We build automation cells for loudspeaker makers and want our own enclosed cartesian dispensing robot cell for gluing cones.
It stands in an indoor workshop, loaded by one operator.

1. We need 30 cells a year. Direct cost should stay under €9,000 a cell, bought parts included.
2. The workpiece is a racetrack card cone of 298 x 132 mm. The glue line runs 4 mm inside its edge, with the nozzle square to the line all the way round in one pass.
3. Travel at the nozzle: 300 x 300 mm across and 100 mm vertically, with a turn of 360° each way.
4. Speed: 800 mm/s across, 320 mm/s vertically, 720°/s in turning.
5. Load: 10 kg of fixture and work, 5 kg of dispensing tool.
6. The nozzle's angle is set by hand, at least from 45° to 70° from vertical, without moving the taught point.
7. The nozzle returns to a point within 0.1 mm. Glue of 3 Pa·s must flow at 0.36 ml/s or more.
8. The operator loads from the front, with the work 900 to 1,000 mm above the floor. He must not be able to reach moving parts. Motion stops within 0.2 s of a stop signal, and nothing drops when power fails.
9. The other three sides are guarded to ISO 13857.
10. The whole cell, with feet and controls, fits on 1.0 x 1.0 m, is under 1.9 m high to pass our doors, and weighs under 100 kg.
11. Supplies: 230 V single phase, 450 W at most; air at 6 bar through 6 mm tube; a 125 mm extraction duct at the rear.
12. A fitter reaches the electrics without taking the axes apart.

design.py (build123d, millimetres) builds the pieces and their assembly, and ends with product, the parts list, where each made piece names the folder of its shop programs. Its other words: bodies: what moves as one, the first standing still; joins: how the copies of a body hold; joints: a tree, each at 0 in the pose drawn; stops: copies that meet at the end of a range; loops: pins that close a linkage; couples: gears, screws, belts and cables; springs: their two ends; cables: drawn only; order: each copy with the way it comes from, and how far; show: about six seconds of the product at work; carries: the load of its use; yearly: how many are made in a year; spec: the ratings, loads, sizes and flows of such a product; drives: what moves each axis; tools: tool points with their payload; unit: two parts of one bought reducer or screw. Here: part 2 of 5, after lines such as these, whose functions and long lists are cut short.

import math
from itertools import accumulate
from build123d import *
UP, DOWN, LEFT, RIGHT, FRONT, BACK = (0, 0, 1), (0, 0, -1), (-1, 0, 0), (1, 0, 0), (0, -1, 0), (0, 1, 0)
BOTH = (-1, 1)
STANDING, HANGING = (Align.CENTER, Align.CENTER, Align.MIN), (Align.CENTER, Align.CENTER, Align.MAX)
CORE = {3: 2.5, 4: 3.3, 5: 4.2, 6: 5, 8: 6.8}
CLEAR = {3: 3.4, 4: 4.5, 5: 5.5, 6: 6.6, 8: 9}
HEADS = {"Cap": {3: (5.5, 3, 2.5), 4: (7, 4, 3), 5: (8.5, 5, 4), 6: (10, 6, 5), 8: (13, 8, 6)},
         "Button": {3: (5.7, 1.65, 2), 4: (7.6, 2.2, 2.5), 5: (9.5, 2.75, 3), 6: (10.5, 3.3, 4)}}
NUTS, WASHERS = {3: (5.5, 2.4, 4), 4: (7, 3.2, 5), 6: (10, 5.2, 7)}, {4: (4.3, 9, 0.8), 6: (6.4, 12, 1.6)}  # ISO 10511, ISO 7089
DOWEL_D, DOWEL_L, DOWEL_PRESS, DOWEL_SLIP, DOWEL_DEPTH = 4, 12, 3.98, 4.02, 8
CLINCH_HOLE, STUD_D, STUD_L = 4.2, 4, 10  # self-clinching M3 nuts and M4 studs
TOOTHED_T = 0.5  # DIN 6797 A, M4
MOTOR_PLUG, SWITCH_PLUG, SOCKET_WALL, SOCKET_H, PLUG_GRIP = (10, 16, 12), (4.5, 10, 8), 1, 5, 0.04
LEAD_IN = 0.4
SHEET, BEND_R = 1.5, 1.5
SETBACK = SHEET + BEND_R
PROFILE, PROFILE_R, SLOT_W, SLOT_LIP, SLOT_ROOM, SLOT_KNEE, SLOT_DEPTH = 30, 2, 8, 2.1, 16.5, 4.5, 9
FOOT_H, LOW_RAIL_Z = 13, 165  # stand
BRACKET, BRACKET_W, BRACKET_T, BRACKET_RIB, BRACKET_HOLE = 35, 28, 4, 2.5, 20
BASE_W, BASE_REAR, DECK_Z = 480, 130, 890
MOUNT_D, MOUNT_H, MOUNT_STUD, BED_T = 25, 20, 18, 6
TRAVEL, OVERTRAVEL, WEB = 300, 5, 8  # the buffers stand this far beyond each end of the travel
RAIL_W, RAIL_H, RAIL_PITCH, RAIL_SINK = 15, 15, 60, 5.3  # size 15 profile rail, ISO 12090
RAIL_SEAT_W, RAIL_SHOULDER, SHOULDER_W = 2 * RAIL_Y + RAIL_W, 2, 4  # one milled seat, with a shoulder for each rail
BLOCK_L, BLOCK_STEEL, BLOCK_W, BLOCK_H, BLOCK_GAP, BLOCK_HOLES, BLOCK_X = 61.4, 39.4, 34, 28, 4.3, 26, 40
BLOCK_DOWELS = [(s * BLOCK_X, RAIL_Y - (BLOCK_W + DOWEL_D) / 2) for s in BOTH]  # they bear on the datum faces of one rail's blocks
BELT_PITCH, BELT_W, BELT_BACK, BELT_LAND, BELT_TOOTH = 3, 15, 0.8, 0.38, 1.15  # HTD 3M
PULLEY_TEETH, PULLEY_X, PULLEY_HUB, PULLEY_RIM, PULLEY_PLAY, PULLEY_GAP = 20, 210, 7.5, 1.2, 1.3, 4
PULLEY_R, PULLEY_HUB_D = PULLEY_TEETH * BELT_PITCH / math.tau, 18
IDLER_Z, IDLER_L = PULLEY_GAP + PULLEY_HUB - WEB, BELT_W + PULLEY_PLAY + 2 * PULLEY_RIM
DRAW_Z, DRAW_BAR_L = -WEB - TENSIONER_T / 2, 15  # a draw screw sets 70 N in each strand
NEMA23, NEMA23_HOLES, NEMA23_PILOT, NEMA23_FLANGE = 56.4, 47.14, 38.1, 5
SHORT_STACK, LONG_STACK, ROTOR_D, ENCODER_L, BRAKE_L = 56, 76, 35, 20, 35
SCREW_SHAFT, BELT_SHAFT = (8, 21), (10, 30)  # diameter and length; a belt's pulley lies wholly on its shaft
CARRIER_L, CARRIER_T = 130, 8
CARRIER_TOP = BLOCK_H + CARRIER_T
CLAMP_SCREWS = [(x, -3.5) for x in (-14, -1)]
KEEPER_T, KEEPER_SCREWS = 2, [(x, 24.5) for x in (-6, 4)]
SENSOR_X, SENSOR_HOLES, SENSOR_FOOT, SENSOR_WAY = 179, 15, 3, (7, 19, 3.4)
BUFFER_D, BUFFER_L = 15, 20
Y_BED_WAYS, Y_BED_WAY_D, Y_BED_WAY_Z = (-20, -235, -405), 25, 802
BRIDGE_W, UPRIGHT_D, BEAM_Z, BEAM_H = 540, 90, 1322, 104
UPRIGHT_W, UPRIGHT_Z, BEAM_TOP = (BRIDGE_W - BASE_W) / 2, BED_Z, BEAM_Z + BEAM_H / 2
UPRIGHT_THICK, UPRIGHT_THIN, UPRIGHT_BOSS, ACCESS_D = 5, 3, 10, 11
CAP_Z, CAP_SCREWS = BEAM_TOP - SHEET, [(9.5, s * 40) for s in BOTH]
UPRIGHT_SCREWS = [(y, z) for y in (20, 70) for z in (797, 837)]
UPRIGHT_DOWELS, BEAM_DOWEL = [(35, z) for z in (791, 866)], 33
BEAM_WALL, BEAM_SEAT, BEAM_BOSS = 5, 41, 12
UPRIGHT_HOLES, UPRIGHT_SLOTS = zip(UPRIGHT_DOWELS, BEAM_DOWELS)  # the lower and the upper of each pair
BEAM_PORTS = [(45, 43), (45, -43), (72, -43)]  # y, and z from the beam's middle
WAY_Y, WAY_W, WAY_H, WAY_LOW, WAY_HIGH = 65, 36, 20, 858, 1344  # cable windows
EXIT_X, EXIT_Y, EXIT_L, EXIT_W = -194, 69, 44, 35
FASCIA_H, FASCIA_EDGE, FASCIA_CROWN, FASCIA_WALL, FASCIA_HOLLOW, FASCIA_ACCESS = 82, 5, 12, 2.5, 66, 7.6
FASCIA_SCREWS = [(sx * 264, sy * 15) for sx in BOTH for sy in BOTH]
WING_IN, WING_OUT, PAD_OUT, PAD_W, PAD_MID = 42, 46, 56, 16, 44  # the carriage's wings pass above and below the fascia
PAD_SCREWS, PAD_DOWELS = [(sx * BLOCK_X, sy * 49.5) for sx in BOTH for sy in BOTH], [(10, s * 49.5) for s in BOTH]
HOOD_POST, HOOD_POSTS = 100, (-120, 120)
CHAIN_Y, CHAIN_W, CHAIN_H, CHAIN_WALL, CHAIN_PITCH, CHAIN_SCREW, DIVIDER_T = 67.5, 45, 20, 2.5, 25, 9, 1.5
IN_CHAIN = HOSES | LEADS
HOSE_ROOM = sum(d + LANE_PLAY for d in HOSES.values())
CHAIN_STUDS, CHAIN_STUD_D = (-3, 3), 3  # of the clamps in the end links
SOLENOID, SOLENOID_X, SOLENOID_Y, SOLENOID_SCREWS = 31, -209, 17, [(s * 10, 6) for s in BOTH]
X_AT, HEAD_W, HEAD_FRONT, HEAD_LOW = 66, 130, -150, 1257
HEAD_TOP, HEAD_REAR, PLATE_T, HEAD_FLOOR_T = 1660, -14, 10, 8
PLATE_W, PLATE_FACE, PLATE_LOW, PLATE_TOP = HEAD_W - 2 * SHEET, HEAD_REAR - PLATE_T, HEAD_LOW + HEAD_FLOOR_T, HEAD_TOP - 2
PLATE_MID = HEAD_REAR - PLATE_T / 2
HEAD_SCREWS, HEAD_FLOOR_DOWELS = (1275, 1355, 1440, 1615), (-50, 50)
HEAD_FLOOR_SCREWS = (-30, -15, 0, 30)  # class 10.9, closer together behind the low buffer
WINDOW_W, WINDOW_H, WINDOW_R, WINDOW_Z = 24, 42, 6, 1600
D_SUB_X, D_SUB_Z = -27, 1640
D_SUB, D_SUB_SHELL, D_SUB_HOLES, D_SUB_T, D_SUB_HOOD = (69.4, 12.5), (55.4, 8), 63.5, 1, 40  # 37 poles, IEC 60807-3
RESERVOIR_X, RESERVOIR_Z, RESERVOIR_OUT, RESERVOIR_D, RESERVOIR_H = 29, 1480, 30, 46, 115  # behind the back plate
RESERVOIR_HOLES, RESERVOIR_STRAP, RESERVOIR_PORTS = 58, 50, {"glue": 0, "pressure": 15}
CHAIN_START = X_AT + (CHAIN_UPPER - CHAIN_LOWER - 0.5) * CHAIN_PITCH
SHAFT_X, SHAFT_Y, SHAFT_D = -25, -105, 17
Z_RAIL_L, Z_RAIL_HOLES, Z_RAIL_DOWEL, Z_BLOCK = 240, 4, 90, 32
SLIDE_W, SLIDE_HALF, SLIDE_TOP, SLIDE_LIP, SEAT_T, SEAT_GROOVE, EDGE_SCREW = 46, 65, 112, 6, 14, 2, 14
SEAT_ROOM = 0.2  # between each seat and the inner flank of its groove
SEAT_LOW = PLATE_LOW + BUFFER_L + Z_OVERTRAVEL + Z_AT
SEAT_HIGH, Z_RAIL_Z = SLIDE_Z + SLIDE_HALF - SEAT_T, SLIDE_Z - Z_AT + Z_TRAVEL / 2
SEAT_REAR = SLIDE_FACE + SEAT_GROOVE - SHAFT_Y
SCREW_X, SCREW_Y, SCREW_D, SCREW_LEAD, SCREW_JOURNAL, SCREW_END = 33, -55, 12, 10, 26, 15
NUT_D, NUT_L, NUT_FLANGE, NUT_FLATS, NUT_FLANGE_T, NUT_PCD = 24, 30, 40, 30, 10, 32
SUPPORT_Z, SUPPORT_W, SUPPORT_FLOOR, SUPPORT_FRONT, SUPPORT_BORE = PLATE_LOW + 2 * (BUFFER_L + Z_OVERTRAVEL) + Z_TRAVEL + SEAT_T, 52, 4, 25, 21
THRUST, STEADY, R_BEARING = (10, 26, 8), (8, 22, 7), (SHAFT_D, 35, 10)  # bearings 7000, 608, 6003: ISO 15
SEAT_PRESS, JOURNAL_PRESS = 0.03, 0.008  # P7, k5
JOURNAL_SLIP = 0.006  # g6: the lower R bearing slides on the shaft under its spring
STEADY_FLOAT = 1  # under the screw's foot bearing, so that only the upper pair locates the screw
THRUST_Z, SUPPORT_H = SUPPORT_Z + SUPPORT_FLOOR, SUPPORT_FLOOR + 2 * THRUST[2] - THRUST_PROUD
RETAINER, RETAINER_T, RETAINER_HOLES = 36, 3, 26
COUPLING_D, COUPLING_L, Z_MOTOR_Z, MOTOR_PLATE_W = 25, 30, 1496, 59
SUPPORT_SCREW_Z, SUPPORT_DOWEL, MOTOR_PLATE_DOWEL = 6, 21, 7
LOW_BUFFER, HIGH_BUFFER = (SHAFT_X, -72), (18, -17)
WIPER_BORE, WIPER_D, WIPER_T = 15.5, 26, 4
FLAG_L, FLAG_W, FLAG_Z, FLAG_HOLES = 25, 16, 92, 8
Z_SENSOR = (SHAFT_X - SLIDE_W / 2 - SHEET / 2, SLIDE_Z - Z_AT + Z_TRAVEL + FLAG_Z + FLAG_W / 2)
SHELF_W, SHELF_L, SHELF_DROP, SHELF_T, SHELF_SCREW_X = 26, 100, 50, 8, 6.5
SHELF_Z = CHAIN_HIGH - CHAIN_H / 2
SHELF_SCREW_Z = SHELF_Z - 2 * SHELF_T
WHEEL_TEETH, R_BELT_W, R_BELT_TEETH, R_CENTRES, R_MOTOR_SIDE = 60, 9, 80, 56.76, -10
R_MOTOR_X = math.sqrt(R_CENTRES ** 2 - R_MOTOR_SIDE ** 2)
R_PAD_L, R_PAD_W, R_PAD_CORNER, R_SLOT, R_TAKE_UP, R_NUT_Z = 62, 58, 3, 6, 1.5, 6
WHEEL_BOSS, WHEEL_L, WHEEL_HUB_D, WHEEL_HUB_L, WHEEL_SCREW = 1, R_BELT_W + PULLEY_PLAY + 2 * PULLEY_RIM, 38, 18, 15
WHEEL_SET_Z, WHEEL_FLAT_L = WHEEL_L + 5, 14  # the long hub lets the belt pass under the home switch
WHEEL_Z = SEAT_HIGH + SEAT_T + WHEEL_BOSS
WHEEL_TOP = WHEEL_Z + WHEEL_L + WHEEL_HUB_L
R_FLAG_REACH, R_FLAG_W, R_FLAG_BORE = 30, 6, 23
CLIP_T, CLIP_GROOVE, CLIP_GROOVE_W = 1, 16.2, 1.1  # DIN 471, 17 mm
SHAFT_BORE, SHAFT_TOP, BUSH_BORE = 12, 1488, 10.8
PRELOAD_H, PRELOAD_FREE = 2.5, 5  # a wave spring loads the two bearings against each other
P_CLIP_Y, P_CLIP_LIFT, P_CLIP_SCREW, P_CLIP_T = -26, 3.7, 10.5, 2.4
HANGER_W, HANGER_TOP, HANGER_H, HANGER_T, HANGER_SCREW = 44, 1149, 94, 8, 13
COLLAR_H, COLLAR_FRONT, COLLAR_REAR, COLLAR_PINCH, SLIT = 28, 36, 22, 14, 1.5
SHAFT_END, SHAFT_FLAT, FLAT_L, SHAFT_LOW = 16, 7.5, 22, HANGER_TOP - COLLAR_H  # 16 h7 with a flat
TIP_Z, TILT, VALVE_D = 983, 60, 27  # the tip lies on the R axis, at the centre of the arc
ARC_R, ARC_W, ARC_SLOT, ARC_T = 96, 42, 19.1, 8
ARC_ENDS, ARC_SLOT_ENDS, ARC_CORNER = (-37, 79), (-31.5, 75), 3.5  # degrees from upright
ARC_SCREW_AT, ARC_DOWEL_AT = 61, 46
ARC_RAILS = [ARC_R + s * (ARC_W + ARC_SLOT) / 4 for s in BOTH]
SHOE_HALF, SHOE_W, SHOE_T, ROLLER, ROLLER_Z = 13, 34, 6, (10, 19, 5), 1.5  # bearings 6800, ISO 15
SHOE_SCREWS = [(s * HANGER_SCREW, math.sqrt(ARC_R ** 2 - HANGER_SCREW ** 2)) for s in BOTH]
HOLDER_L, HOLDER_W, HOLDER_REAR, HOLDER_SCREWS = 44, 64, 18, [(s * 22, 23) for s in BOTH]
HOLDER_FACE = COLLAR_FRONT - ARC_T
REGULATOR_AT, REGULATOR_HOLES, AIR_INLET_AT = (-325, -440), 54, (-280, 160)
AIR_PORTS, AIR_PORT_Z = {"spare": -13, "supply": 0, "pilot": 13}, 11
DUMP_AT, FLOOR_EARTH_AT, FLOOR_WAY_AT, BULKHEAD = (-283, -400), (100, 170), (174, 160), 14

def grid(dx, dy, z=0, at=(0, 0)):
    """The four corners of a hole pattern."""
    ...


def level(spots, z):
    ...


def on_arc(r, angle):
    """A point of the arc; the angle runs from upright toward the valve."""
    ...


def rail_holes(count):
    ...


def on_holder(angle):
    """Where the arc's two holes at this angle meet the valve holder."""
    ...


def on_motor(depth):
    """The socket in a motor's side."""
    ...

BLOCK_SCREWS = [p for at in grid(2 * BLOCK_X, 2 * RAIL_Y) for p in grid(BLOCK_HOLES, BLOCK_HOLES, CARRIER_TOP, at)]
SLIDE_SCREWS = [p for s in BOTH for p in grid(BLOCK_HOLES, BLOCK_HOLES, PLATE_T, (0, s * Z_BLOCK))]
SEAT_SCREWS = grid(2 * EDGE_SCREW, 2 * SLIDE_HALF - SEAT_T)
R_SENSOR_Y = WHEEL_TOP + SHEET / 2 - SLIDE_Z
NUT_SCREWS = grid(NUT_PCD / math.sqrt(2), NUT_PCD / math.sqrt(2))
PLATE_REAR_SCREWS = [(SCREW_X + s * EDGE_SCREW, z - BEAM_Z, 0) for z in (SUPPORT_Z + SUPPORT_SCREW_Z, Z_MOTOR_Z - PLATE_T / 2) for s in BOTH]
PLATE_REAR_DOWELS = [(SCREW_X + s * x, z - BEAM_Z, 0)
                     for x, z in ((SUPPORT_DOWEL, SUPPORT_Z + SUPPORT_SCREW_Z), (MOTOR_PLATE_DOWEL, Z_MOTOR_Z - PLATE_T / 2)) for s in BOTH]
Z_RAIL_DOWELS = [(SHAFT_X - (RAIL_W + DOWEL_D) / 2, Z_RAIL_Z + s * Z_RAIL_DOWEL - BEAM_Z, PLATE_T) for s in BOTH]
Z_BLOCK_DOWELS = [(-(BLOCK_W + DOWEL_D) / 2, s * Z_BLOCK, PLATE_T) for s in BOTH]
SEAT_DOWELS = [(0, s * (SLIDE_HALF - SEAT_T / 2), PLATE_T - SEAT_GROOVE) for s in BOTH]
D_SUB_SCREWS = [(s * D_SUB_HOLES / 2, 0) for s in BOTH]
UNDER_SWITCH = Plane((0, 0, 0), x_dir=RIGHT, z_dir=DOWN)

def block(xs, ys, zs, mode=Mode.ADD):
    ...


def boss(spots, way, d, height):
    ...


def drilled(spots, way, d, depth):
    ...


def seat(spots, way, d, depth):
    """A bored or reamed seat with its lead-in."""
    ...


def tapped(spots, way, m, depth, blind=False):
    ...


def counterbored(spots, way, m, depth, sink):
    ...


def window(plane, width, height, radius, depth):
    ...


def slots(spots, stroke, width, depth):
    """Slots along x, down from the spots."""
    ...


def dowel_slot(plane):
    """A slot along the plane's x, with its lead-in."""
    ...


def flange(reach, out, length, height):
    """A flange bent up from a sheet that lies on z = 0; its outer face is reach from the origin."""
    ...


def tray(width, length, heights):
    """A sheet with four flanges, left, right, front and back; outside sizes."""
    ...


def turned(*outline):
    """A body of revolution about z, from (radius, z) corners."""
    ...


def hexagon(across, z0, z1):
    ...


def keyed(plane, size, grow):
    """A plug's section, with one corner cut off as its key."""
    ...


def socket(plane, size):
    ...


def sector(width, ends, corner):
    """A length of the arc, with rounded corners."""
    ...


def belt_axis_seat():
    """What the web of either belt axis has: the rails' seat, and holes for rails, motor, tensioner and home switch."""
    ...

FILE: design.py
# Bridge

def upright_room(hand):
    outer, rear, corner = UPRIGHT_W - UPRIGHT_THIN, UPRIGHT_D - UPRIGHT_THIN, UPRIGHT_W - UPRIGHT_BOSS - 1
    outline = [(UPRIGHT_THICK, UPRIGHT_THICK), (corner, UPRIGHT_THICK), (corner, UPRIGHT_BOSS), (outer, UPRIGHT_BOSS),
               (outer, UPRIGHT_D - UPRIGHT_BOSS), (corner, UPRIGHT_D - UPRIGHT_BOSS), (corner, rear), (UPRIGHT_THICK, rear)]
    with BuildSketch() as room:
        Polygon(*[(hand * x, y) for x, y in outline[::hand]], align=None)
        fillet(room.vertices(), 0.8)
    return room.sketch


def upright(hand):
    """The inner face lies on x = 0; hand is 1 on the right. The cables climb in the left one."""
    way = (hand, 0, 0)
    screws = [(y, z - UPRIGHT_Z) for y, z in UPRIGHT_SCREWS] + [(y, BEAM_Z + z - UPRIGHT_Z) for y, z in BEAM_PORTS]
    draw = (BEAM_SEAT - DRAW_Z, BEAM_Z - UPRIGHT_Z)
    with BuildPart() as post:
        with BuildSketch():
            with Locations((hand * UPRIGHT_W / 2, UPRIGHT_D / 2)):
                RectangleRounded(UPRIGHT_W, UPRIGHT_D, 1)
            add(upright_room(hand), mode=Mode.SUBTRACT)
        extrude(amount=CAP_Z - UPRIGHT_Z)
        tapped([(hand * (UPRIGHT_W / 2 + x), UPRIGHT_D / 2 + y, CAP_Z - UPRIGHT_Z) for x, y in CAP_SCREWS], UP, 3, 6, blind=True)
        drilled([(hand * UPRIGHT_W, y, z) for y, z in screws], way, ACCESS_D, UPRIGHT_THIN)
        drilled([(hand * UPRIGHT_THICK, y, z) for y, z in screws], way, CLEAR[6], UPRIGHT_THICK)
        tapped([(0, BEAM_SEAT - BLOCK_H - CARRIER_T / 2, BEAM_Z - UPRIGHT_Z)], (-hand, 0, 0), 4, UPRIGHT_THICK)
        tapped([(x - hand * BASE_W / 2, 0, BEAM_Z + z - UPRIGHT_Z) for x, z in FASCIA_SCREWS if x * hand > 0], FRONT, 4, UPRIGHT_BOSS)
        seat([(0, y, z - UPRIGHT_Z) for y, z in UPRIGHT_HOLES], (-hand, 0, 0), DOWEL_SLIP, UPRIGHT_THICK)
        for y, z in UPRIGHT_SLOTS:
            dowel_slot(Plane((0, y, z - UPRIGHT_Z), UP, (-hand, 0, 0)))
        if hand < 0:
            drilled([(-UPRIGHT_W, *draw)], way, ACCESS_D, UPRIGHT_THIN)
            drilled([(-UPRIGHT_THICK, *draw)], way, CLEAR[4], UPRIGHT_THICK)
            for z in (WAY_LOW, WAY_HIGH):
                window(Plane((0, WAY_Y, z - UPRIGHT_Z), BACK, RIGHT), WAY_W, WAY_H, 4.5, UPRIGHT_THICK)
    return post.part


def make_left_upright():
    return upright(-1)


def make_right_upright():
    return upright(1)


def make_upright_cap():
    with BuildPart() as cap:
        with BuildSketch():
            RectangleRounded(UPRIGHT_W, UPRIGHT_D, 1)
            with Locations(*CAP_SCREWS):
                Circle(CLEAR[3] / 2, mode=Mode.SUBTRACT)
        extrude(amount=SHEET)
    return cap.part


def make_beam():
    """H section: the X axis lies in front of the web, motor and cables behind it."""
    half, inner, rear = BEAM_H / 2, BEAM_H / 2 - BEAM_WALL, BEAM_SEAT - UPRIGHT_D
    side = [(inner, -WEB), (inner, rear), (half, rear), (half, BEAM_SEAT), (inner, BEAM_SEAT), (inner, RAIL_SHOULDER)]
    ports = [(z, BEAM_SEAT - y) for y, z in BEAM_PORTS]
    with BuildPart() as beam:
        with BuildSketch(Plane.YZ) as section:
            Polygon(*side, *[(-y, z) for y, z in side[::-1]], align=None)
            with Locations(*ports):
                Rectangle(BEAM_BOSS - 1, BEAM_BOSS)
            fillet(section.vertices(), 0.8)
            with Locations(*ports):
                Circle(CORE[6] / 2, mode=Mode.SUBTRACT)
        extrude(amount=BASE_W / 2, both=True)
        belt_axis_seat()
        for s in BOTH:
            tapped([(s * BASE_W / 2, y, z) for y, z in ports], (s, 0, 0), 6, 17)
            seat([(s * BASE_W / 2, k * BEAM_DOWEL, -WEB / 2) for k in BOTH], (s, 0, 0), DOWEL_PRESS, DOWEL_DEPTH)
        tapped([(x, 0, 0) for x in HOOD_POSTS], UP, 6, WEB)
        window(Plane((EXIT_X, half, BEAM_SEAT - EXIT_Y), RIGHT, BACK), EXIT_L, EXIT_W, 4.5, BEAM_WALL + 1)
        tapped([(CHAIN_START + CHAIN_PITCH / 2, half, BEAM_SEAT - CHAIN_Y + s * CHAIN_SCREW) for s in BOTH], BACK, 4, BEAM_WALL)
        tapped([(SOLENOID_X + x, half, BEAM_SEAT - SOLENOID_Y - y) for x, y in SOLENOID_SCREWS], BACK, 3, BEAM_WALL)
        drilled([(X_AT, -half, KEEPER_SCREWS[0][1])], FRONT, 18, BEAM_WALL)  # for the driver on the belt keeper
    return beam.part


def make_fascia():
    """The beam's crowned front cover."""
    half, hollow = FASCIA_H / 2, FASCIA_HOLLOW / 2
    with BuildPart() as fascia:
        with BuildSketch(Plane.YZ) as section:
            for reach, wall, mode in ((half, 0, Mode.ADD), (hollow, FASCIA_WALL, Mode.SUBTRACT)):
                with BuildLine():
                    Polyline((-reach, FASCIA_EDGE), (-reach, wall), (reach, wall), (reach, FASCIA_EDGE))
                    ThreePointArc((reach, FASCIA_EDGE), (0, FASCIA_CROWN - wall), (-reach, FASCIA_EDGE))
                make_face(mode=mode)
            fillet(section.vertices(), 1)
        extrude(amount=BRIDGE_W / 2, both=True)
        drilled(level(FASCIA_SCREWS, FASCIA_CROWN), UP, FASCIA_ACCESS, FASCIA_CROWN / 2)
        drilled(level(FASCIA_SCREWS, FASCIA_WALL), UP, CLEAR[4], FASCIA_WALL)
    return fascia.part


HOOD_REAR = BEAM_SEAT + WEB + HOOD_POST + SHEET


def make_beam_hood():
    with BuildPart() as hood:
        tray(BASE_W, BEAM_H, [HOOD_REAR - UPRIGHT_D - 0.5] * 4)
        drilled([(x, 0, SHEET) for x in HOOD_POSTS], UP, CLEAR[6], SHEET)
        slots([(PULLEY_X - 15, 8 * k, SHEET) for k in range(-3, 4)], 40, 4, SHEET)
    return hood.part


PAD_FACE = BEAM_SEAT - HEAD_REAR


def make_carriage():
    pad = PAD_FACE - BEAM_SEAT - 1.5
    with BuildPart() as carriage:
        block((-CARRIER_L / 2, CARRIER_L / 2), (-WING_OUT, WING_OUT), (BLOCK_H, CARRIER_TOP))
        for s in BOTH:
            for x, width in ((-BLOCK_X, PAD_W), (0, PAD_MID), (BLOCK_X, PAD_W)):
                block((x - width / 2, x + width / 2), (s * WING_IN, s * WING_OUT), (CARRIER_TOP, PAD_FACE))
                block((x - width / 2, x + width / 2), (s * WING_OUT, s * PAD_OUT), (PAD_FACE - pad, PAD_FACE))
        drilled(BLOCK_SCREWS + level(CLAMP_SCREWS, CARRIER_TOP), UP, CLEAR[4], CARRIER_T)
        seat(level(BLOCK_DOWELS, CARRIER_TOP), UP, DOWEL_PRESS, CARRIER_T)
        tapped(level(PAD_SCREWS, PAD_FACE), UP, 5, pad)
        seat(level(PAD_DOWELS, PAD_FACE), UP, DOWEL_PRESS, pad)
    return carriage.part


# Head

def make_back_plate():
    """y is the height over the beam's middle, z points to the front."""
    with BuildPart() as plate:
        block((-PLATE_W / 2, PLATE_W / 2), (PLATE_LOW - BEAM_Z, PLATE_TOP - BEAM_Z), (0, PLATE_T))
        window(Plane((SHAFT_X, WINDOW_Z - BEAM_Z, PLATE_T)), WINDOW_W, WINDOW_H, WINDOW_R, PLATE_T)
        counterbored(level(PAD_SCREWS, PLATE_T), UP, 5, PLATE_T, 5)
        seat(level(PAD_DOWELS, 0), DOWN, DOWEL_SLIP, PLATE_T)
        drilled(PLATE_REAR_SCREWS, DOWN, CLEAR[5], PLATE_T)
        seat(PLATE_REAR_DOWELS, DOWN, DOWEL_PRESS, PLATE_T)
        seat(Z_RAIL_DOWELS, UP, DOWEL_PRESS, PLATE_T)
        seat([(x, PLATE_LOW - BEAM_Z, PLATE_T / 2) for x in HEAD_FLOOR_DOWELS], FRONT, DOWEL_PRESS, DOWEL_DEPTH)
        window(Plane((D_SUB_X, D_SUB_Z - BEAM_Z, PLATE_T)), D_SUB_SHELL[0], D_SUB_SHELL[1] + 2, 3.4, PLATE_T)
        tapped([(D_SUB_X + x, D_SUB_Z - BEAM_Z, PLATE_T) for x, _ in D_SUB_SCREWS], UP, 3, PLATE_T)
        tapped([(RESERVOIR_X + s * RESERVOIR_HOLES / 2, RESERVOIR_Z + RESERVOIR_STRAP - BEAM_Z, PLATE_T) for s in BOTH], UP, 4, PLATE_T)
        tapped([(SHAFT_X, Z_RAIL_Z + z - BEAM_Z, PLATE_T) for z in rail_holes(Z_RAIL_HOLES)], UP, 4, PLATE_T)
        tapped([(s * SHELF_SCREW_X, SHELF_SCREW_Z - BEAM_Z, PLATE_T) for s in BOTH], UP, 5, PLATE_T)
        tapped([(Z_SENSOR[0], Z_SENSOR[1] + s * SENSOR_HOLES / 2 - BEAM_Z, PLATE_T) for s in BOTH], UP, 3, PLATE_T)
        window(Plane((Z_SENSOR[0], Z_SENSOR[1] - BEAM_Z, PLATE_T), BACK, UP), *SENSOR_WAY, PLATE_T)
        tapped([(x, PLATE_LOW - BEAM_Z, PLATE_T / 2) for x in HEAD_FLOOR_SCREWS], FRONT, 4, 10, blind=True)
        for s in BOTH:
            tapped([(s * PLATE_W / 2, z - BEAM_Z, PLATE_T / 2) for z in HEAD_SCREWS], (s, 0, 0), 3, 8, blind=True)
    return plate.part


def make_head_floor():
    with BuildPart() as floor:
        block((0.5 - PLATE_W / 2, PLATE_W / 2 - 0.5), (HEAD_FRONT + SHEET + 0.5, HEAD_REAR), (-HEAD_FLOOR_T, 0))
        fillet(floor.edges().filter_by(Axis.Z), 2)
        seat([(SCREW_X, SCREW_Y, 0)], UP, STEADY[1], STEADY[2])
        drilled([(SCREW_X, SCREW_Y, 0)], UP, STEADY[1] - 4, HEAD_FLOOR_T)
        drilled([(SHAFT_X, SHAFT_Y, 0)], UP, SHAFT_D + 1, HEAD_FLOOR_T)
        drilled([(SHAFT_X, SHAFT_Y, 0)], UP, WIPER_D, WIPER_T)
        tapped([(*LOW_BUFFER, 0)], UP, 4, HEAD_FLOOR_T)
        counterbored([(x, PLATE_MID, -HEAD_FLOOR_T) for x in HEAD_FLOOR_SCREWS], DOWN, 4, HEAD_FLOOR_T, 4.5)
        seat([(x, PLATE_MID, 0) for x in HEAD_FLOOR_DOWELS], UP, DOWEL_SLIP, HEAD_FLOOR_T)
    return floor.part


HEAD_MID = (HEAD_LOW + HEAD_TOP - SETBACK) / 2


def make_head_cover():
    """Drawn face down, as it is bent; +x is its left side."""
    height, depth = HEAD_TOP - SETBACK - HEAD_LOW, HEAD_REAR - HEAD_FRONT
    with BuildPart() as cover:
        Box(HEAD_W - 2 * SETBACK, height, SHEET, align=STANDING)
        flange(HEAD_TOP - HEAD_MID, BACK, HEAD_W - 2 * SETBACK, depth)
        for s in BOTH:
            flange(HEAD_W / 2, (s, 0, 0), height, depth)
            drilled([(s * HEAD_W / 2, z - HEAD_MID, PLATE_MID - HEAD_FRONT) for z in HEAD_SCREWS], (s, 0, 0), CLEAR[3] + 0.3, SHEET)
    return cover.part


def make_chain_shelf():
    """A slice of angle, drawn face down."""
    with BuildPart() as shelf:
        with BuildSketch(Plane.YZ):
            Rectangle(SHELF_L, SHELF_T, align=Align.MIN)
            Rectangle(SHELF_T, SHELF_DROP, align=Align.MIN)
        extrude(amount=SHELF_W / 2, both=True)
        drilled([(s * SHELF_SCREW_X, 0, SHELF_Z - SHELF_SCREW_Z) for s in BOTH], FRONT, CLEAR[5], SHELF_T)
        tapped([(0, CHAIN_Y - HEAD_REAR + s * CHAIN_SCREW, 0) for s in BOTH], DOWN, 4, SHELF_T)
    return shelf.part


def edge_fixing(y, z, pins, depth=12.5):
    """Two M5 holes, and holes for dowels, in the edge that seats on the back plate or the slide."""
    tapped([(s * EDGE_SCREW, y, z) for s in BOTH], BACK, 5, depth, blind=True)
    seat([(x, y, z) for x in pins], BACK, DOWEL_SLIP, DOWEL_DEPTH)


def make_screw_support():
    with BuildPart() as support:
        block((-SUPPORT_W / 2, SUPPORT_W / 2), (-SUPPORT_FRONT, PLATE_FACE - SCREW_Y), (0, SUPPORT_H))
        seat([(0, 0, SUPPORT_H)], UP, THRUST[1], SUPPORT_H - SUPPORT_FLOOR)
        drilled([(0, 0, SUPPORT_H)], UP, SUPPORT_BORE, SUPPORT_H)
        tapped(grid(RETAINER_HOLES, RETAINER_HOLES, SUPPORT_H), UP, 3, 6.5, blind=True)
        tapped([(*HIGH_BUFFER, 0)], DOWN, 4, 8, blind=True)
        edge_fixing(PLATE_FACE - SCREW_Y, SUPPORT_SCREW_Z, (-SUPPORT_DOWEL, SUPPORT_DOWEL))
    return support.part


def make_retainer():
    with BuildPart() as retainer:
        with BuildSketch():
            RectangleRounded(RETAINER, RETAINER, 4)
            Circle(SUPPORT_BORE / 2, mode=Mode.SUBTRACT)
            with GridLocations(RETAINER_HOLES, RETAINER_HOLES, 2, 2):
                Circle(CLEAR[3] / 2, mode=Mode.SUBTRACT)
        extrude(amount=RETAINER_T)
    return retainer.part


def make_motor_plate():
    with BuildPart() as plate:
        block((-MOTOR_PLATE_W / 2, MOTOR_PLATE_W / 2), (-MOTOR_PLATE_W / 2, PLATE_FACE - SCREW_Y), (-PLATE_T, 0))
        fillet(plate.edges().filter_by(Axis.Z).group_by(Axis.Y)[0], 4)
        seat([(0, 0, 0)], UP, NEMA23_PILOT + 0.1, PLATE_T)  # NEMA 23 face
        tapped(grid(NEMA23_HOLES, NEMA23_HOLES), UP, 5, PLATE_T)
        edge_fixing(PLATE_FACE - SCREW_Y, -PLATE_T / 2, (-MOTOR_PLATE_DOWEL, MOTOR_PLATE_DOWEL), 11.5)
    return plate.part


def make_slide():
    """y is the height, z points to the front."""
    with BuildPart() as slide:
        block((-SLIDE_W / 2, SLIDE_W / 2), (-SLIDE_HALF - SLIDE_LIP, SLIDE_TOP), (0, PLATE_T))
        for s in BOTH:  # grooves whose outer flanks set the seats square
            block((-SLIDE_W, SLIDE_W), (s * (SLIDE_HALF - SEAT_T - SEAT_ROOM), s * SLIDE_HALF), (PLATE_T - SEAT_GROOVE, PLATE_T), Mode.SUBTRACT)
        drilled(SLIDE_SCREWS, UP, CLEAR[4], PLATE_T)
        counterbored(SEAT_SCREWS, DOWN, 5, PLATE_T, 5.2)
        tapped([(s * SENSOR_HOLES / 2, R_SENSOR_Y, PLATE_T) for s in BOTH], UP, 3, PLATE_T)
        window(Plane((0, R_SENSOR_Y, PLATE_T)), *SENSOR_WAY, PLATE_T)
        seat(Z_BLOCK_DOWELS + SEAT_DOWELS, UP, DOWEL_PRESS, PLATE_T)
        tapped([(-SLIDE_W / 2, FLAG_Z + s * FLAG_HOLES / 2, PLATE_T / 2) for s in BOTH], LEFT, 3, 8, blind=True)
    return slide.part


NUT_AT = (SCREW_X - SHAFT_X, SCREW_Y - SHAFT_Y)


def make_lower_seat():
    """Holds the shaft's lower bearing, and the ball nut on an arm."""
    half, rear, (x, y) = SLIDE_W / 2, SEAT_REAR, NUT_AT
    with BuildPart() as plate:
        with BuildSketch() as outline:
            Polygon((-half, -half), (half, -half), (x + 27, y - 27), (x + 27, y + 19), (x - 20, y + 19), (x - 20, rear), (-half, rear), align=None)
            fillet(outline.vertices().filter_by(lambda v: v.X > 0 or v.Y < 0), 7)
        extrude(amount=SEAT_T)
        seat([(0, 0, 0)], DOWN, R_BEARING[1] - SEAT_PRESS, R_BEARING[2])
        drilled([(0, 0, 0)], DOWN, R_BEARING[1] - 4, SEAT_T)
        seat([(x, y, 0)], DOWN, NUT_D + 0.1, SEAT_T)
        tapped([(x + dx, y + dy, 0) for dx, dy, _ in NUT_SCREWS], DOWN, 4, SEAT_T)
        drilled([(R_MOTOR_X - NEMA23_HOLES / 2, R_MOTOR_SIDE + NEMA23_HOLES / 2, 0)], DOWN, 9, SEAT_T)  # for the driver on the R motor
        edge_fixing(rear, SEAT_T / 2, [0])
    return plate.part


def make_upper_seat():
    """Holds the shaft's upper bearing, and the R motor in slots."""
    half, rear, pad, end = SLIDE_W / 2, SEAT_REAR, R_PAD_W / 2, R_MOTOR_X + R_PAD_L / 2
    middle = (R_MOTOR_X + R_TAKE_UP - R_SLOT / 2, R_MOTOR_SIDE)
    with BuildPart() as plate:
        with BuildSketch() as outline:
            Polygon((-half, R_MOTOR_SIDE - pad), (end, R_MOTOR_SIDE - pad), (end, R_MOTOR_SIDE + pad),
                    (half, R_MOTOR_SIDE + pad), (half, rear), (-half, rear), align=None)
            fillet(outline.vertices().filter_by(lambda v: v.Y < rear - 1 and v.X < end - 1), 7)
            fillet(outline.vertices().group_by(Axis.X)[-1], R_PAD_CORNER)  # keeps the full wall round the nuts' pockets
        extrude(amount=SEAT_T)
        seat([(0, 0, SEAT_T)], UP, R_BEARING[1] - SEAT_PRESS, R_BEARING[2])
        drilled([(0, 0, SEAT_T)], UP, R_BEARING[1] - 4, SEAT_T)
        slots([(*middle, SEAT_T)], R_SLOT, NEMA23_PILOT + 0.4, SEAT_T)  # NEMA 23 face
        slots(grid(NEMA23_HOLES, NEMA23_HOLES, SEAT_T, middle), R_SLOT, CLEAR[4], SEAT_T)
        for spot in grid(NEMA23_HOLES, NEMA23_HOLES, SEAT_T, middle):  # these keep the square nuts from turning
            window(Plane(spot), R_SLOT + NUTS[4][0] + 1.6, NUTS[4][0] + 0.4, 1.6, SEAT_T - R_NUT_Z)
        tapped([(-half, P_CLIP_Y + P_CLIP_SCREW, SEAT_T / 2)], LEFT, 4, 7, blind=True)
        edge_fixing(rear, SEAT_T / 2, [0])
    return plate.part


def make_z_flag():
    with BuildPart() as flag:
        with BuildSketch():
            with Locations(((FLAG_L - PLATE_T) / 2, 0)):
                RectangleRounded(FLAG_L, FLAG_W, 1)
            with GridLocations(1, FLAG_HOLES, 1, 2):
                Circle(CLEAR[3] / 2, mode=Mode.SUBTRACT)
        extrude(amount=SHEET)
    return flag.part


def make_r_flag():
    with BuildPart() as flag:
        with BuildSketch():
            Circle(WHEEL_HUB_D / 2)
            Rectangle(R_FLAG_W, R_FLAG_REACH, align=(Align.CENTER, Align.MIN))
            Circle(R_FLAG_BORE / 2, mode=Mode.SUBTRACT)
            with GridLocations(2 * WHEEL_SCREW, 1, 2, 1):
                Circle(CLEAR[3] / 2, mode=Mode.SUBTRACT)
        extrude(amount=SHEET)
    return flag.part


# Shaft and tool

SHAFT_L = SHAFT_TOP - SHAFT_LOW
CLIP_GROOVES = (SEAT_LOW - PRELOAD_H - CLIP_T - SHAFT_LOW, WHEEL_TOP + CLIP_T - CLIP_GROOVE_W - SHAFT_LOW)
SHAFT_FLATS = [(0, FLAT_L), [WHEEL_Z + WHEEL_SET_Z + s * WHEEL_FLAT_L / 2 - SHAFT_LOW for s in BOTH]]  # in one plane: they clock the tool to the flag


def make_shaft():
    r, end, bore = (SHAFT_D - JOURNAL_SLIP) / 2, SHAFT_END / 2 - 0.01, SHAFT_BORE / 2
    grooves = [corner for z in CLIP_GROOVES
               for corner in ((r, z), (CLIP_GROOVE / 2, z), (CLIP_GROOVE / 2, z + CLIP_GROOVE_W), (r, z + CLIP_GROOVE_W))]
    with BuildPart() as shaft:
        turned((bore, 0), (end - LEAD_IN, 0), (end, LEAD_IN), (end, COLLAR_H), (r, COLLAR_H), *grooves, (r, SHAFT_L - LEAD_IN),
               (r - LEAD_IN, SHAFT_L), (bore, SHAFT_L))
        for ends in SHAFT_FLATS:
            block((-r, -SHAFT_FLAT), (-r, r), ends, Mode.SUBTRACT)
    return shaft.part


def make_shaft_clamp():
    with BuildPart() as clamp:
        block((-HANGER_W / 2, HANGER_W / 2), (-COLLAR_FRONT, COLLAR_REAR), (-COLLAR_H / 2, COLLAR_H / 2))
        seat([(0, 0, COLLAR_H / 2)], UP, SHAFT_END, COLLAR_H)
        tapped([(s * HANGER_SCREW, -COLLAR_FRONT, 0) for s in BOTH], FRONT, 5, 11, blind=True)
        tapped([(-HANGER_W / 2, 0, 0), (-HANGER_W / 2, COLLAR_PINCH, 0)], LEFT, 5, HANGER_W / 2)  # set screw on the flat and pinch screw
        counterbored([(HANGER_W / 2, COLLAR_PINCH, 0)], RIGHT, 5, HANGER_W / 2, 12)
        block((-SLIT / 2, SLIT / 2), (0, COLLAR_REAR), (-COLLAR_H, COLLAR_H), Mode.SUBTRACT)
    return clamp.part


def make_hanger():
    """y is the height over the arc's centre, z points to the front."""
    top = HANGER_TOP - TIP_Z
    with BuildPart() as hanger:
        block((-HANGER_W / 2, HANGER_W / 2), (top - HANGER_H, top), (0, HANGER_T))
        counterbored([(s * HANGER_SCREW, top - COLLAR_H / 2, HANGER_T) for s in BOTH], UP, 5, HANGER_T, 5)
        tapped(level(SHOE_SCREWS, HANGER_T), UP, 5, HANGER_T)
    return hanger.part


def make_arc():
    with BuildPart() as arc:
        extrude(sector(ARC_W, ARC_ENDS, ARC_CORNER), ARC_T, dir=UP)
        extrude(sector(ARC_SLOT, ARC_SLOT_ENDS, ARC_CORNER), ARC_T, dir=UP, mode=Mode.SUBTRACT)
        drilled([(*on_arc(r, ARC_SCREW_AT), ARC_T) for r in ARC_RAILS], UP, CLEAR[4], ARC_T)
        seat([(*on_arc(r, ARC_DOWEL_AT), 0) for r in ARC_RAILS], DOWN, DOWEL_SLIP, ARC_T)
    return arc.part


def make_arc_shoe():
    """Its two pins carry rollers in the arc's slot, and stop short of the hanger, so that the screws squeeze the arc."""
    with BuildPart() as shoe:
        extrude(sector(SHOE_W, (-SHOE_HALF, SHOE_HALF), ARC_CORNER), SHOE_T, dir=DOWN)
        boss(level(SHOE_SCREWS, 0), UP, ROLLER[0] + 2, ROLLER_Z)
        boss(level(SHOE_SCREWS, 0), UP, ROLLER[0] - 0.03, ARC_T - 1)
        drilled(level(SHOE_SCREWS, -SHOE_T), DOWN, CLEAR[5], SHOE_T + ARC_T)
    return shoe.part


def make_valve_holder():
    """z runs along the valve, y toward the arc. The valve slides in it, to set the tip on the R axis."""
    with BuildPart() as holder:
        block((-HOLDER_W / 2, HOLDER_W / 2), (SLIT / 2, HOLDER_FACE), (0, HOLDER_L))
        drilled([(0, 0, HOLDER_L)], UP, VALVE_D, HOLDER_L)
        tapped(on_holder(ARC_SCREW_AT), BACK, 4, 7.2, blind=True)
        seat(on_holder(ARC_DOWEL_AT), BACK, DOWEL_PRESS, DOWEL_DEPTH)
        counterbored([(x, HOLDER_FACE, z) for x, z in HOLDER_SCREWS], BACK, 4, HOLDER_FACE, 4.5)
    return holder.part


def make_holder_cap():
    with BuildPart() as cap:
        block((-HOLDER_W / 2, HOLDER_W / 2), (-HOLDER_REAR, -SLIT / 2), (0, HOLDER_L))
        drilled([(0, 0, HOLDER_L)], UP, VALVE_D, HOLDER_L)
        tapped([(x, -HOLDER_REAR, z) for x, z in HOLDER_SCREWS], FRONT, 4, HOLDER_REAR)
    return cap.part


# Bought parts and units, to their catalogue sizes

def make_screw(kind, m, length):
    across, high, key = HEADS[kind][m]
    crown = [(across / 2, 0.9 * high), (0.45 * across, high)] if kind == "Cap" else [(across / 2, 0.2 * high), (0.42 * across, 0.62 * high),
                                                                                     (0.27 * across, high)]
    with BuildPart() as screw:
        turned((0, -length), (0.4 * m, -length), (m / 2, 0.1 * m - length), (m / 2, 0), (across / 2, 0), *crown, (0, high))
        with BuildSketch(Plane.XY.offset(high)):
            RegularPolygon(key / 2, 6, major_radius=False)
        extrude(amount=-0.55 * high, mode=Mode.SUBTRACT)
    return screw.part

def make_flat_screw(m, length):
    head = 1.12 * m
    with BuildPart() as screw:
        turned((0, -length), (0.4 * m, -length), (m / 2, 0.1 * m - length), (m / 2, m / 2 - head), (head, 0), (0, 0))
        with BuildSketch():
            RegularPolygon(m / 3, 6, major_radius=False)
        extrude(amount=-0.4 * m, mode=Mode.SUBTRACT)
    return screw.part


def make_nut(m):
    across, steel, high = NUTS[m]
    with BuildPart() as nut:
        hexagon(across, 0, steel)
        turned((0, steel), (0.47 * across, steel), (0.4 * across, high), (0, high))
        Hole(m / 2)
    return nut.part


def make_clinch_nut():
    with BuildPart() as nut:
        turned((1.5, -0.9), (CLINCH_HOLE / 2, -0.9), (CLINCH_HOLE / 2, 0), (3.15, 0), (3.15, 1.5), (1.5, 1.5))
    return nut.part


def make_earth_stud():
    with BuildPart() as stud:
        Cylinder(STUD_D / 2, STUD_L, align=STANDING)
        chamfer(stud.edges().sort_by(Axis.Z)[-1], LEAD_IN)
    return stud.part


def make_set_screw(m, length):
    with BuildPart() as screw:
        turned((0, -length), (0.38 * m, -length), (m / 2, 0.12 * m - length), (m / 2, 0), (0, 0))
        with BuildSketch():
            RegularPolygon(m / 4, 6, major_radius=False)
        extrude(amount=-0.6 * m, mode=Mode.SUBTRACT)
    return screw.part


def make_dowel():
    with BuildPart() as dowel:
        Cylinder(DOWEL_D / 2, DOWEL_L, align=STANDING)
        chamfer(dowel.edges().filter_by(GeomType.CIRCLE), LEAD_IN)
    return dowel.part


def make_ring(bore, outside, width):
    with BuildPart() as ring:
        Cylinder(outside / 2, width, align=STANDING)
        Hole(bore / 2)
    return ring.part


def make_inner_ring(bore, outside, width):
    return make_ring(bore, bore + 0.32 * (outside - bore), width)


def make_outer_ring(bore, outside, width):
    return make_ring(bore + 0.32 * (outside - bore) + 0.1, outside, width)


def make_square_nut():
    across, high, _ = NUTS[4]
    with BuildPart() as nut:
        Box(across, across, high, align=STANDING)
        Hole(2)
    return nut.part


def make_toothed_washer():
    """Drawn pressed flat."""
    with BuildPart() as washer:
        add(make_ring(WASHERS[4][0], 8, TOOTHED_T))
        with PolarLocations(4, 8):
            Box(2, 1.2, 2, mode=Mode.SUBTRACT)
    return washer.part


def make_hose_bush():
    """Guards the tubes at a mouth of the shaft."""
    bore, r = BUSH_BORE / 2, SHAFT_BORE / 2 + 0.04
    with BuildPart() as bush:
        turned((bore, -8), (r, -8), (r, 0), (7.5, 0), (7.5, 2), (bore, 2))
        fillet(bush.edges().filter_by(GeomType.CIRCLE).group_by(Axis.Z)[-1].sort_by(SortBy.RADIUS)[0], 1.5)
    return bush.part


def make_circlip():
    with BuildPart() as clip:
        add(make_ring(CLIP_GROOVE, 21, CLIP_T))
        block((0, 11), (-1, 1), (0, CLIP_T), Mode.SUBTRACT)
    return clip.part


def make_hammer_nut():
    with BuildPart() as nut:
        turned((3, -4.2), (6.2, -4.2), (8, -2.4), (8, 0), (3.85, 0), (3.85, 1.6), (3, 1.6))
        Box(7.8, 20, 20, mode=Mode.INTERSECT)
    return nut.part


def make_corner_bracket():
    with BuildPart() as bracket:
        with BuildSketch(Plane.XZ):
            Polygon((0, 0), (BRACKET, 0), (BRACKET, BRACKET_T + 1), (BRACKET_T + 1, BRACKET), (0, BRACKET), align=None)
        extrude(amount=BRACKET_W / 2, both=True)
        block((BRACKET_T, BRACKET), (BRACKET_RIB - BRACKET_W / 2, BRACKET_W / 2 - BRACKET_RIB), (BRACKET_T, BRACKET), Mode.SUBTRACT)
        drilled([(BRACKET_HOLE, 0, 0)], DOWN, CLEAR[6], BRACKET_T)
        drilled([(0, 0, BRACKET_HOLE)], LEFT, CLEAR[6], BRACKET_T)
    return bracket.part


def make_levelling_foot():
    with BuildPart() as foot:
        turned((0, -FOOT_H), (20, -FOOT_H), (20, 5 - FOOT_H), (9, -6), (4, -6), (4, 20), (0, 20))
        hexagon(14, -6, 0)
    return foot.part


def make_rubber_mount():
    with BuildPart() as mount:
        Cylinder(MOUNT_D / 2, MOUNT_H, align=STANDING)
        boss([(0, 0, -MOUNT_STUD)], UP, 6, MOUNT_H + 2 * MOUNT_STUD)
    return mount.part


def make_buffer():
    with BuildPart() as buffer:
        Cylinder(BUFFER_D / 2, BUFFER_L, align=STANDING)
        fillet(buffer.edges().sort_by(Axis.Z)[-1], 1.5)
        boss([(0, 0, 0)], DOWN, 4, 6)
    return buffer.part


def make_post_cap():
    with BuildPart() as cap:
        with BuildSketch():
            RectangleRounded(PROFILE, PROFILE, PROFILE_R)
        extrude(amount=3)
        boss([(0, 0, 0)], DOWN, CORE[8] + 0.08, 8)
    return cap.part


def make_way_grommet(wall):
    r, bore, lip = Y_BED_WAY_D / 2, Y_BED_WAY_D / 2 - 1.5, Y_BED_WAY_D / 2 + 2
    with BuildPart() as grommet:
        turned((bore, -1.5), (lip, -1.5), (lip, 0), (r, 0), (r, wall), (lip, wall), (lip, wall + 1.5), (bore, wall + 1.5))
    return grommet.part


def make_window_grommet():
    """Lines the back plate's window, where the leads move with the Z stroke."""
    with BuildPart() as grommet:
        for grow, z, height, mode in ((2, -1.5, 1.5, Mode.ADD), (0, 0, PLATE_T, Mode.ADD), (2, PLATE_T, 1.5, Mode.ADD),
                                      (-1.5, -1.5, PLATE_T + 3, Mode.SUBTRACT)):
            with BuildSketch(Plane.XY.offset(z)):
                RectangleRounded(WINDOW_W + 2 * grow, WINDOW_H + 2 * grow, WINDOW_R + grow)
            extrude(amount=height, mode=mode)
    return grommet.part


def make_cable_gland(d):
    """Tightened on a cable of that diameter."""
    with BuildPart() as gland:
        turned((0, -7), (6, -7), (6, 16), (7.4, 16), (5.5, 21), (0, 21))
        hexagon(15, 0, 5)
        hexagon(15, 7, 16)
        Hole(d / 2)
    return gland.part


def make_cable_clip():
    with BuildPart() as clip:
        block((0, P_CLIP_SCREW + 5), (-5, 5), (0, P_CLIP_T))
        boss([(0, -5, P_CLIP_LIFT)], BACK, 2 * P_CLIP_LIFT, 10)
        drilled([(0, 5, P_CLIP_LIFT)], BACK, 5, 10)
        drilled([(P_CLIP_SCREW, 0, 0)], DOWN, 4.4, P_CLIP_T)
    return clip.part


def make_standoff(m, across, length):
    with BuildPart() as standoff:
        hexagon(across, 0, length)
        boss([(0, 0, 0)], DOWN, m, 6)
        tapped([(0, 0, length)], UP, m, 8)
    return standoff.part


def rail_section(play):
    w, h = RAIL_W / 2 + play, RAIL_H + play
    side = [(w, 0), (w, 7), (w - 2, 9), (w - 2, 10), (w, 12), (w, h - 0.7), (w - 0.7, h)]
    with BuildSketch(Plane.YZ) as section:
        Polygon(*side, *[(-y, z) for y, z in side[::-1]], align=None)
    return section.sketch


def make_rail(length, count):
    with BuildPart() as rail:
        extrude(rail_section(0), length / 2, both=True)
        with Locations(*[(x, 0, RAIL_H) for x in rail_holes(count)]):
            CounterBoreHole(CLEAR[4] / 2, 3.75, RAIL_SINK)
    return rail.part


def make_rail_block():
    with BuildPart() as runner:
        block((-BLOCK_STEEL / 2, BLOCK_STEEL / 2), (-BLOCK_W / 2, BLOCK_W / 2), (BLOCK_GAP, BLOCK_H))
        block((-BLOCK_L / 2, BLOCK_L / 2), (0.5 - BLOCK_W / 2, BLOCK_W / 2 - 0.5), (BLOCK_GAP, BLOCK_H - 1))
        extrude(rail_section(0.05), BLOCK_L, both=True, mode=Mode.SUBTRACT)
        tapped(grid(BLOCK_HOLES, BLOCK_HOLES, BLOCK_H), UP, 4, 5)
    return runner.part


def motor_body(side, top, length, corner):
    with BuildSketch(Plane.XY.offset(top)) as section:
        Rectangle(side, side)
        chamfer(section.vertices(), corner)
    extrude(section.sketch, -length)


def make_stepper(shaft, stack, socket_at, brake=0):
    """Flange on z = 0; behind it the stator, the brake if there is one, and the encoder."""
    with BuildPart() as motor:
        motor_body(NEMA23, 0, NEMA23_FLANGE, 3)
        motor_body(NEMA23, -NEMA23_FLANGE, stack - NEMA23_FLANGE, 16)
        if brake:
            boss([(0, 0, -stack)], DOWN, NEMA23 - 4, brake)
        motor_body(NEMA23 - 2, -stack - brake, ENCODER_L, 15)
        boss([(0, 0, 0)], UP, NEMA23_PILOT, 1.6)
        socket(on_motor(socket_at), MOTOR_PLUG)
        drilled(grid(NEMA23_HOLES, NEMA23_HOLES), UP, 5.2, NEMA23_FLANGE)
        drilled([(0, 0, 1.6)], UP, shaft[0] + 0.1, stack)
        drilled([(0, 0, -9.9)], UP, ROTOR_D + 0.4, stack - 19.8)
    return motor.part


def make_plug(size):
    with BuildPart() as housing:
        extrude(keyed(Plane.XY, size, PLUG_GRIP), size[2], dir=UP)
    return housing.part


def make_rotor(shaft, reach, length):
    with BuildPart() as rotor:
        turned((0, 3 - length), (shaft / 2, 3 - length), (shaft / 2, 10 - length), (ROTOR_D / 2, 10 - length), (ROTOR_D / 2, -10), (shaft / 2, -10),
               (shaft / 2, reach - LEAD_IN), (shaft / 2 - LEAD_IN, reach), (0, reach))
        block((shaft / 2 - 0.5, shaft), (-shaft, shaft), (5, reach), Mode.SUBTRACT)
    return rotor.part


def toothed_wheel(teeth, width):
    """An HTD 3M wheel between two rims, standing on z = 0."""
    r, face = teeth * BELT_PITCH / math.tau - BELT_LAND, width + PULLEY_PLAY
    with BuildSketch(Plane.XY.offset(PULLEY_RIM)) as section:
        Circle(r)
        with PolarLocations(r - 0.25, teeth):
            Circle(1.05, mode=Mode.SUBTRACT)
    extrude(section.sketch, face)
    boss([(0, 0, 0), (0, 0, PULLEY_RIM + face)], UP, round(2 * r + 4), PULLEY_RIM)


def make_pulley(width):
    with BuildPart() as pulley:
        toothed_wheel(PULLEY_TEETH, width)
        boss([(0, 0, 0)], DOWN, PULLEY_HUB_D, PULLEY_HUB)
        Hole(BELT_SHAFT[0] / 2)
        for way in (RIGHT, BACK):
            tapped([Vector(way) * PULLEY_HUB_D / 2 - (0, 0, PULLEY_HUB / 2)], way, 3, PULLEY_HUB_D / 2)
    return pulley.part


def make_idler():
    with BuildPart() as idler:
        toothed_wheel(PULLEY_TEETH, BELT_W)
        Hole(4.05)
        drilled([(0, 0, IDLER_L - 3.95)], UP, 11.1, IDLER_L - 7.9)
        drilled([(0, 0, 0)], DOWN, 13, 0.6)
        drilled([(0, 0, IDLER_L)], UP, 13, 0.6)
    return idler.part


def make_idler_sleeve():
    with BuildPart() as sleeve:
        turned((2.55, 0), (4, 0), (4, 4), (5.5, 4), (5.5, IDLER_L - 4), (4, IDLER_L - 4), (4, IDLER_L), (2.55, IDLER_L))
    return sleeve.part


def make_shaft_pulley():
    with BuildPart() as pulley:
        toothed_wheel(WHEEL_TEETH, R_BELT_W)
        boss([(0, 0, 0)], DOWN, 22, WHEEL_BOSS)
        boss([(0, 0, WHEEL_L)], UP, WHEEL_HUB_D, WHEEL_HUB_L)
        Hole(SHAFT_D / 2)
        tapped([(s * WHEEL_SCREW, 0, WHEEL_L + WHEEL_HUB_L) for s in BOTH], UP, 3, 8)
        for way in (LEFT, FRONT):
            tapped([Vector(way) * WHEEL_HUB_D / 2 + (0, 0, WHEEL_SET_Z)], way, 5, WHEEL_HUB_D / 2)
    return pulley.part


def make_belt(teeth_1, teeth_2, centres, width):
    """Endless, round a wheel at the origin and one at x = centres."""
    r1, r2 = (n * BELT_PITCH / math.tau for n in (teeth_1, teeth_2))
    lean = math.asin((r1 - r2) / centres)

    def loop(out):
        a, b = (Vector(x + (r + out) * math.sin(lean), (r + out) * math.cos(lean)) for x, r in ((0, r1), (centres, r2)))
        with BuildLine() as path:
            Line(a, b)
            ThreePointArc(b, (centres + r2 + out, 0), (b.X, -b.Y))
            Line((b.X, -b.Y), (a.X, -a.Y))
            ThreePointArc((a.X, -a.Y), (-r1 - out, 0), a)
        return path.wire()

    pitch_line, corners = loop(0), []
    count = round(pitch_line.length / BELT_PITCH)
    for k in range(count):
        for along, deep in ((-1, 0), (-0.45, BELT_TOOTH), (0.45, BELT_TOOTH), (1, 0)):
            u = (k + along / BELT_PITCH) / count % 1
            corners.append(pitch_line @ u + (pitch_line % u).cross(Vector(UP)) * (BELT_LAND - 0.02 + deep))
    with BuildPart() as belt:
        extrude(Face(loop(BELT_BACK), [Wire.make_polygon(corners)]), width / 2, both=True, clean=False)
    return belt.part


def make_home_switch():
    """Slotted optical switch; the flag passes along x, the lead plugs in underneath."""
    with BuildPart() as switch:
        Box(22, 13, SENSOR_FOOT, align=STANDING)
        Box(7, 13, 20, align=STANDING)
        block((-4, 4), (-2.5, 2.5), (11, 20), Mode.SUBTRACT)
        socket(UNDER_SWITCH, SWITCH_PLUG)
        drilled([(s * SENSOR_HOLES / 2, 0, 0) for s in BOTH], DOWN, CLEAR[3], SENSOR_FOOT)
    return switch.part


SCREW_THREAD = THRUST_Z - PLATE_LOW - STEADY_FLOAT


def make_ball_screw():
    """The shoulder for the fixed bearings lies on z = 0."""
    journal, end, top, low = THRUST[0] / 2, STEADY[0] / 2, SCREW_JOURNAL + SCREW_END, -SCREW_THREAD - STEADY[2]
    steady = (STEADY[0] + JOURNAL_PRESS) / 2
    with BuildPart() as screw:
        turned((0, low), (steady, low), (steady, -SCREW_THREAD), (SCREW_D / 2, -SCREW_THREAD), (SCREW_D / 2, 0), (journal, 0),
               (journal, SCREW_JOURNAL), (end, SCREW_JOURNAL), (end, top), (0, top))
    return screw.part


def make_ball_nut():
    with BuildPart() as nut:
        boss([(0, 0, 0)], DOWN, NUT_FLANGE, NUT_FLANGE_T)
        Box(NUT_FLANGE + 2, NUT_FLATS, 2 * NUT_FLANGE_T, mode=Mode.INTERSECT)
        boss([(0, 0, 0)], UP, NUT_D, NUT_L)
        Hole(SCREW_D / 2 + 0.05)
        drilled(NUT_SCREWS, UP, CLEAR[4], NUT_FLANGE_T)
    return nut.part


def make_lock_nut():
    with BuildPart() as nut:
        Cylinder(7.25, 3.5, align=STANDING)
        hexagon(16, 3.5, 8)
        Hole(THRUST[0] / 2)
    return nut.part


def make_coupling():
    with BuildPart() as coupling:
        r, half = COUPLING_D / 2, COUPLING_L / 2
        turned((4, -half), (r, -half), (r, -4), (r - 2, -4), (r - 2, 4), (r, 4), (r, half), (4, half))
        for s in BOTH:
            block((0, r), (-0.5, 0.5), (s * 5, s * half), Mode.SUBTRACT)
            counterbored([(8, -r, s * 10)], FRONT, 3, r, r - 4)
            tapped([(8, r, s * 10)], BACK, 3, r)
    return coupling.part


def make_chain_link(end=False):
    """Pins at the origin, eyes one pitch along x; an end link has a drilled floor in place of the cross bars."""
    outer, middle = CHAIN_W / 2, CHAIN_PITCH / 2
    inner, lap = outer - CHAIN_WALL, CHAIN_WALL / 2
    with BuildPart() as link:
        for s in BOTH:
            out = (0, 0, s)
            block((5, CHAIN_PITCH - 5), (-CHAIN_H / 2, CHAIN_H / 2), (s * inner, s * outer))
            block((0.2, CHAIN_PITCH - 0.2), (-CHAIN_H / 2, 0), (s * inner, s * outer))
            drilled([(0, 0, s * outer), (CHAIN_PITCH, 0, s * (inner + lap))], out, CHAIN_H - 0.6, lap)
            boss([(0, 0, s * inner), (CHAIN_PITCH, 0, s * (inner + lap))], out, CHAIN_H - 1, lap)
            boss([(0, 0, s * inner)], out, 6, CHAIN_WALL - 0.3)
            drilled([(CHAIN_PITCH, 0, s * outer)], out, 6.2, CHAIN_WALL)
        block((middle - 8, middle + 8), (-CHAIN_H / 2, CHAIN_WALL - CHAIN_H / 2), (-inner, inner))
        if end:
            drilled([(middle, -CHAIN_H / 2, s * CHAIN_SCREW) for s in BOTH], FRONT, CLEAR[4], CHAIN_WALL)
            drilled([(middle, y, outer) for y in CHAIN_STUDS], UP, CHAIN_STUD_D, CHAIN_W)
        else:
            block((middle - 7, middle + 7), (CHAIN_H / 2 - CHAIN_WALL, CHAIN_H / 2), (-inner, inner))
            block((middle - 3, middle + 3), (-CHAIN_H / 2, CHAIN_H / 2), (inner - HOSE_ROOM - DIVIDER_T, inner - HOSE_ROOM))  # parts hoses from leads
    return link.part


def make_chain_clamp():
    """Grips each line in an end link, so that no plug or fitting takes the chain's pull."""
    inner = CHAIN_W / 2 - CHAIN_WALL
    with BuildPart() as clamp:
        Box(12, 10, 2 * inner)
        for s in BOTH:  # these snap into the link's cheeks
            boss([(0, y, s * inner) for y in CHAIN_STUDS], (0, 0, s), CHAIN_STUD_D, 0.8)
        for name, d in IN_CHAIN.items():
            drilled([(6, 0, -LANES[name])], RIGHT, d - 0.1, 12)
    return clamp.part


def make_solenoid_valve():
    half = SOLENOID / 2
    with BuildPart() as valve:
        Box(SOLENOID, SOLENOID, SOLENOID, align=STANDING)
        fillet(valve.edges().filter_by(Axis.Y), 2.5)
        drilled(level(SOLENOID_SCREWS, 0), DOWN, CLEAR[3], SOLENOID)
        tapped([(x, -half, half + z) for x, z, _ in grid(16, 16)], FRONT, 3, 10)
        boss([(s * 8, half, 22) for s in BOTH], BACK, 9, 5)
    return valve.part


def make_regulator():
    """Regulator with gauge for the reservoir, behind a hand valve that shuts off the supply and vents every line.

    Its manifold passes full pressure to the solenoid valve, and through a cock to the spare line.
    """
    with BuildPart() as regulator:
        Box(REGULATOR_HOLES + 12, 30, 4, align=STANDING)
        block((-20, 20), (-20, 20), (0, 48))
        turned((0, 48), (16, 48), (16, 60), (13, 62), (13, 82), (0, 82))
        boss([(0, -20, 28)], FRONT, 38, 18)
        boss([(-20, 9, 30)], LEFT, 20, 2)
        block((-32, -22), (7, 11), (18, 42))
        boss([(x, 20, AIR_PORT_Z) for x in AIR_PORTS.values()] + [(AIR_PORTS["spare"], 20, 30)], BACK, 11, 8)
        with Locations((AIR_PORTS["spare"], 31, 30)):
            Box(22, 6, 5)
        drilled([(s * REGULATOR_HOLES / 2, 0, 0) for s in BOTH], DOWN, CLEAR[4], 4)
    return regulator.part


def make_glue_reservoir():
    """Air presses on the glue, which rises in a dip tube; both ports are in the screw cap."""
    r, cap, port = RESERVOIR_D / 2, RESERVOIR_H - 16, RESERVOIR_H + 7
    strap = (RESERVOIR_STRAP - 10, RESERVOIR_STRAP + 10)
    with BuildPart() as reservoir:
        turned((0, 0), (r, 0), (r, cap), (r + 2, cap), (r + 2, RESERVOIR_H), (0, RESERVOIR_H))
        block((-RESERVOIR_HOLES / 2 - 5, RESERVOIR_HOLES / 2 + 5), (-RESERVOIR_OUT, 4 - RESERVOIR_OUT), strap)
        block((-12, 12), (-RESERVOIR_OUT, 0), strap)
        drilled([(0, 0, RESERVOIR_H - 4)], UP, RESERVOIR_D - 4, RESERVOIR_H - 8)
        boss([(0, 0, RESERVOIR_H)], DOWN, 7, RESERVOIR_H - 7)
        for y, tube in zip(RESERVOIR_PORTS.values(), (6, 4)):
            boss([(0, y, RESERVOIR_H)], UP, tube + 7, 14)
            boss([(0, y, port)], LEFT, tube + 5, 14)
            drilled([(-14, y, port)], LEFT, tube, 17)
            drilled([(0, y, port)], UP, tube - 1, RESERVOIR_H + 1)
        drilled([(s * RESERVOIR_HOLES / 2, -RESERVOIR_OUT, RESERVOIR_STRAP) for s in BOTH], FRONT, CLEAR[4], 4)
    return reservoir.part


def make_air_inlet():
    """The shop's 6 mm tube is pushed in from below."""
    r = BULKHEAD / 2
    with BuildPart() as inlet:
        hexagon(17, 0, 4)
        turned((0, -21), (5.5, -21), (5.5, -18), (r, -18), (r, 4), (6, 4), (6, 18), (0, 18))
        boss([(0, 0, 11)], FRONT, 11, 18)
        drilled([(0, 0, -21)], DOWN, 6, 17)
        drilled([(0, 0, -21)], DOWN, 4, 32)
        drilled([(0, -18, 11)], FRONT, 6, 21)
    return inlet.part


def make_tie_mount(bundle, lift):
    with BuildPart() as mount:
        Box(22, 12, 2, align=STANDING)
        boss([(0, -2, lift)], BACK, 2 * lift - 1, 4)
        drilled([(0, 2, lift)], BACK, bundle, 4)
    return mount.part


def make_cable_tie(bundle):
    with BuildPart() as tie:
        Cylinder(bundle / 2 + 1, 4.8)
        block((bundle / 2, bundle / 2 + 5), (-2.5, 2.5), (-3.5, 3.5))
        Hole(bundle / 2 - 0.05)
    return tie.part
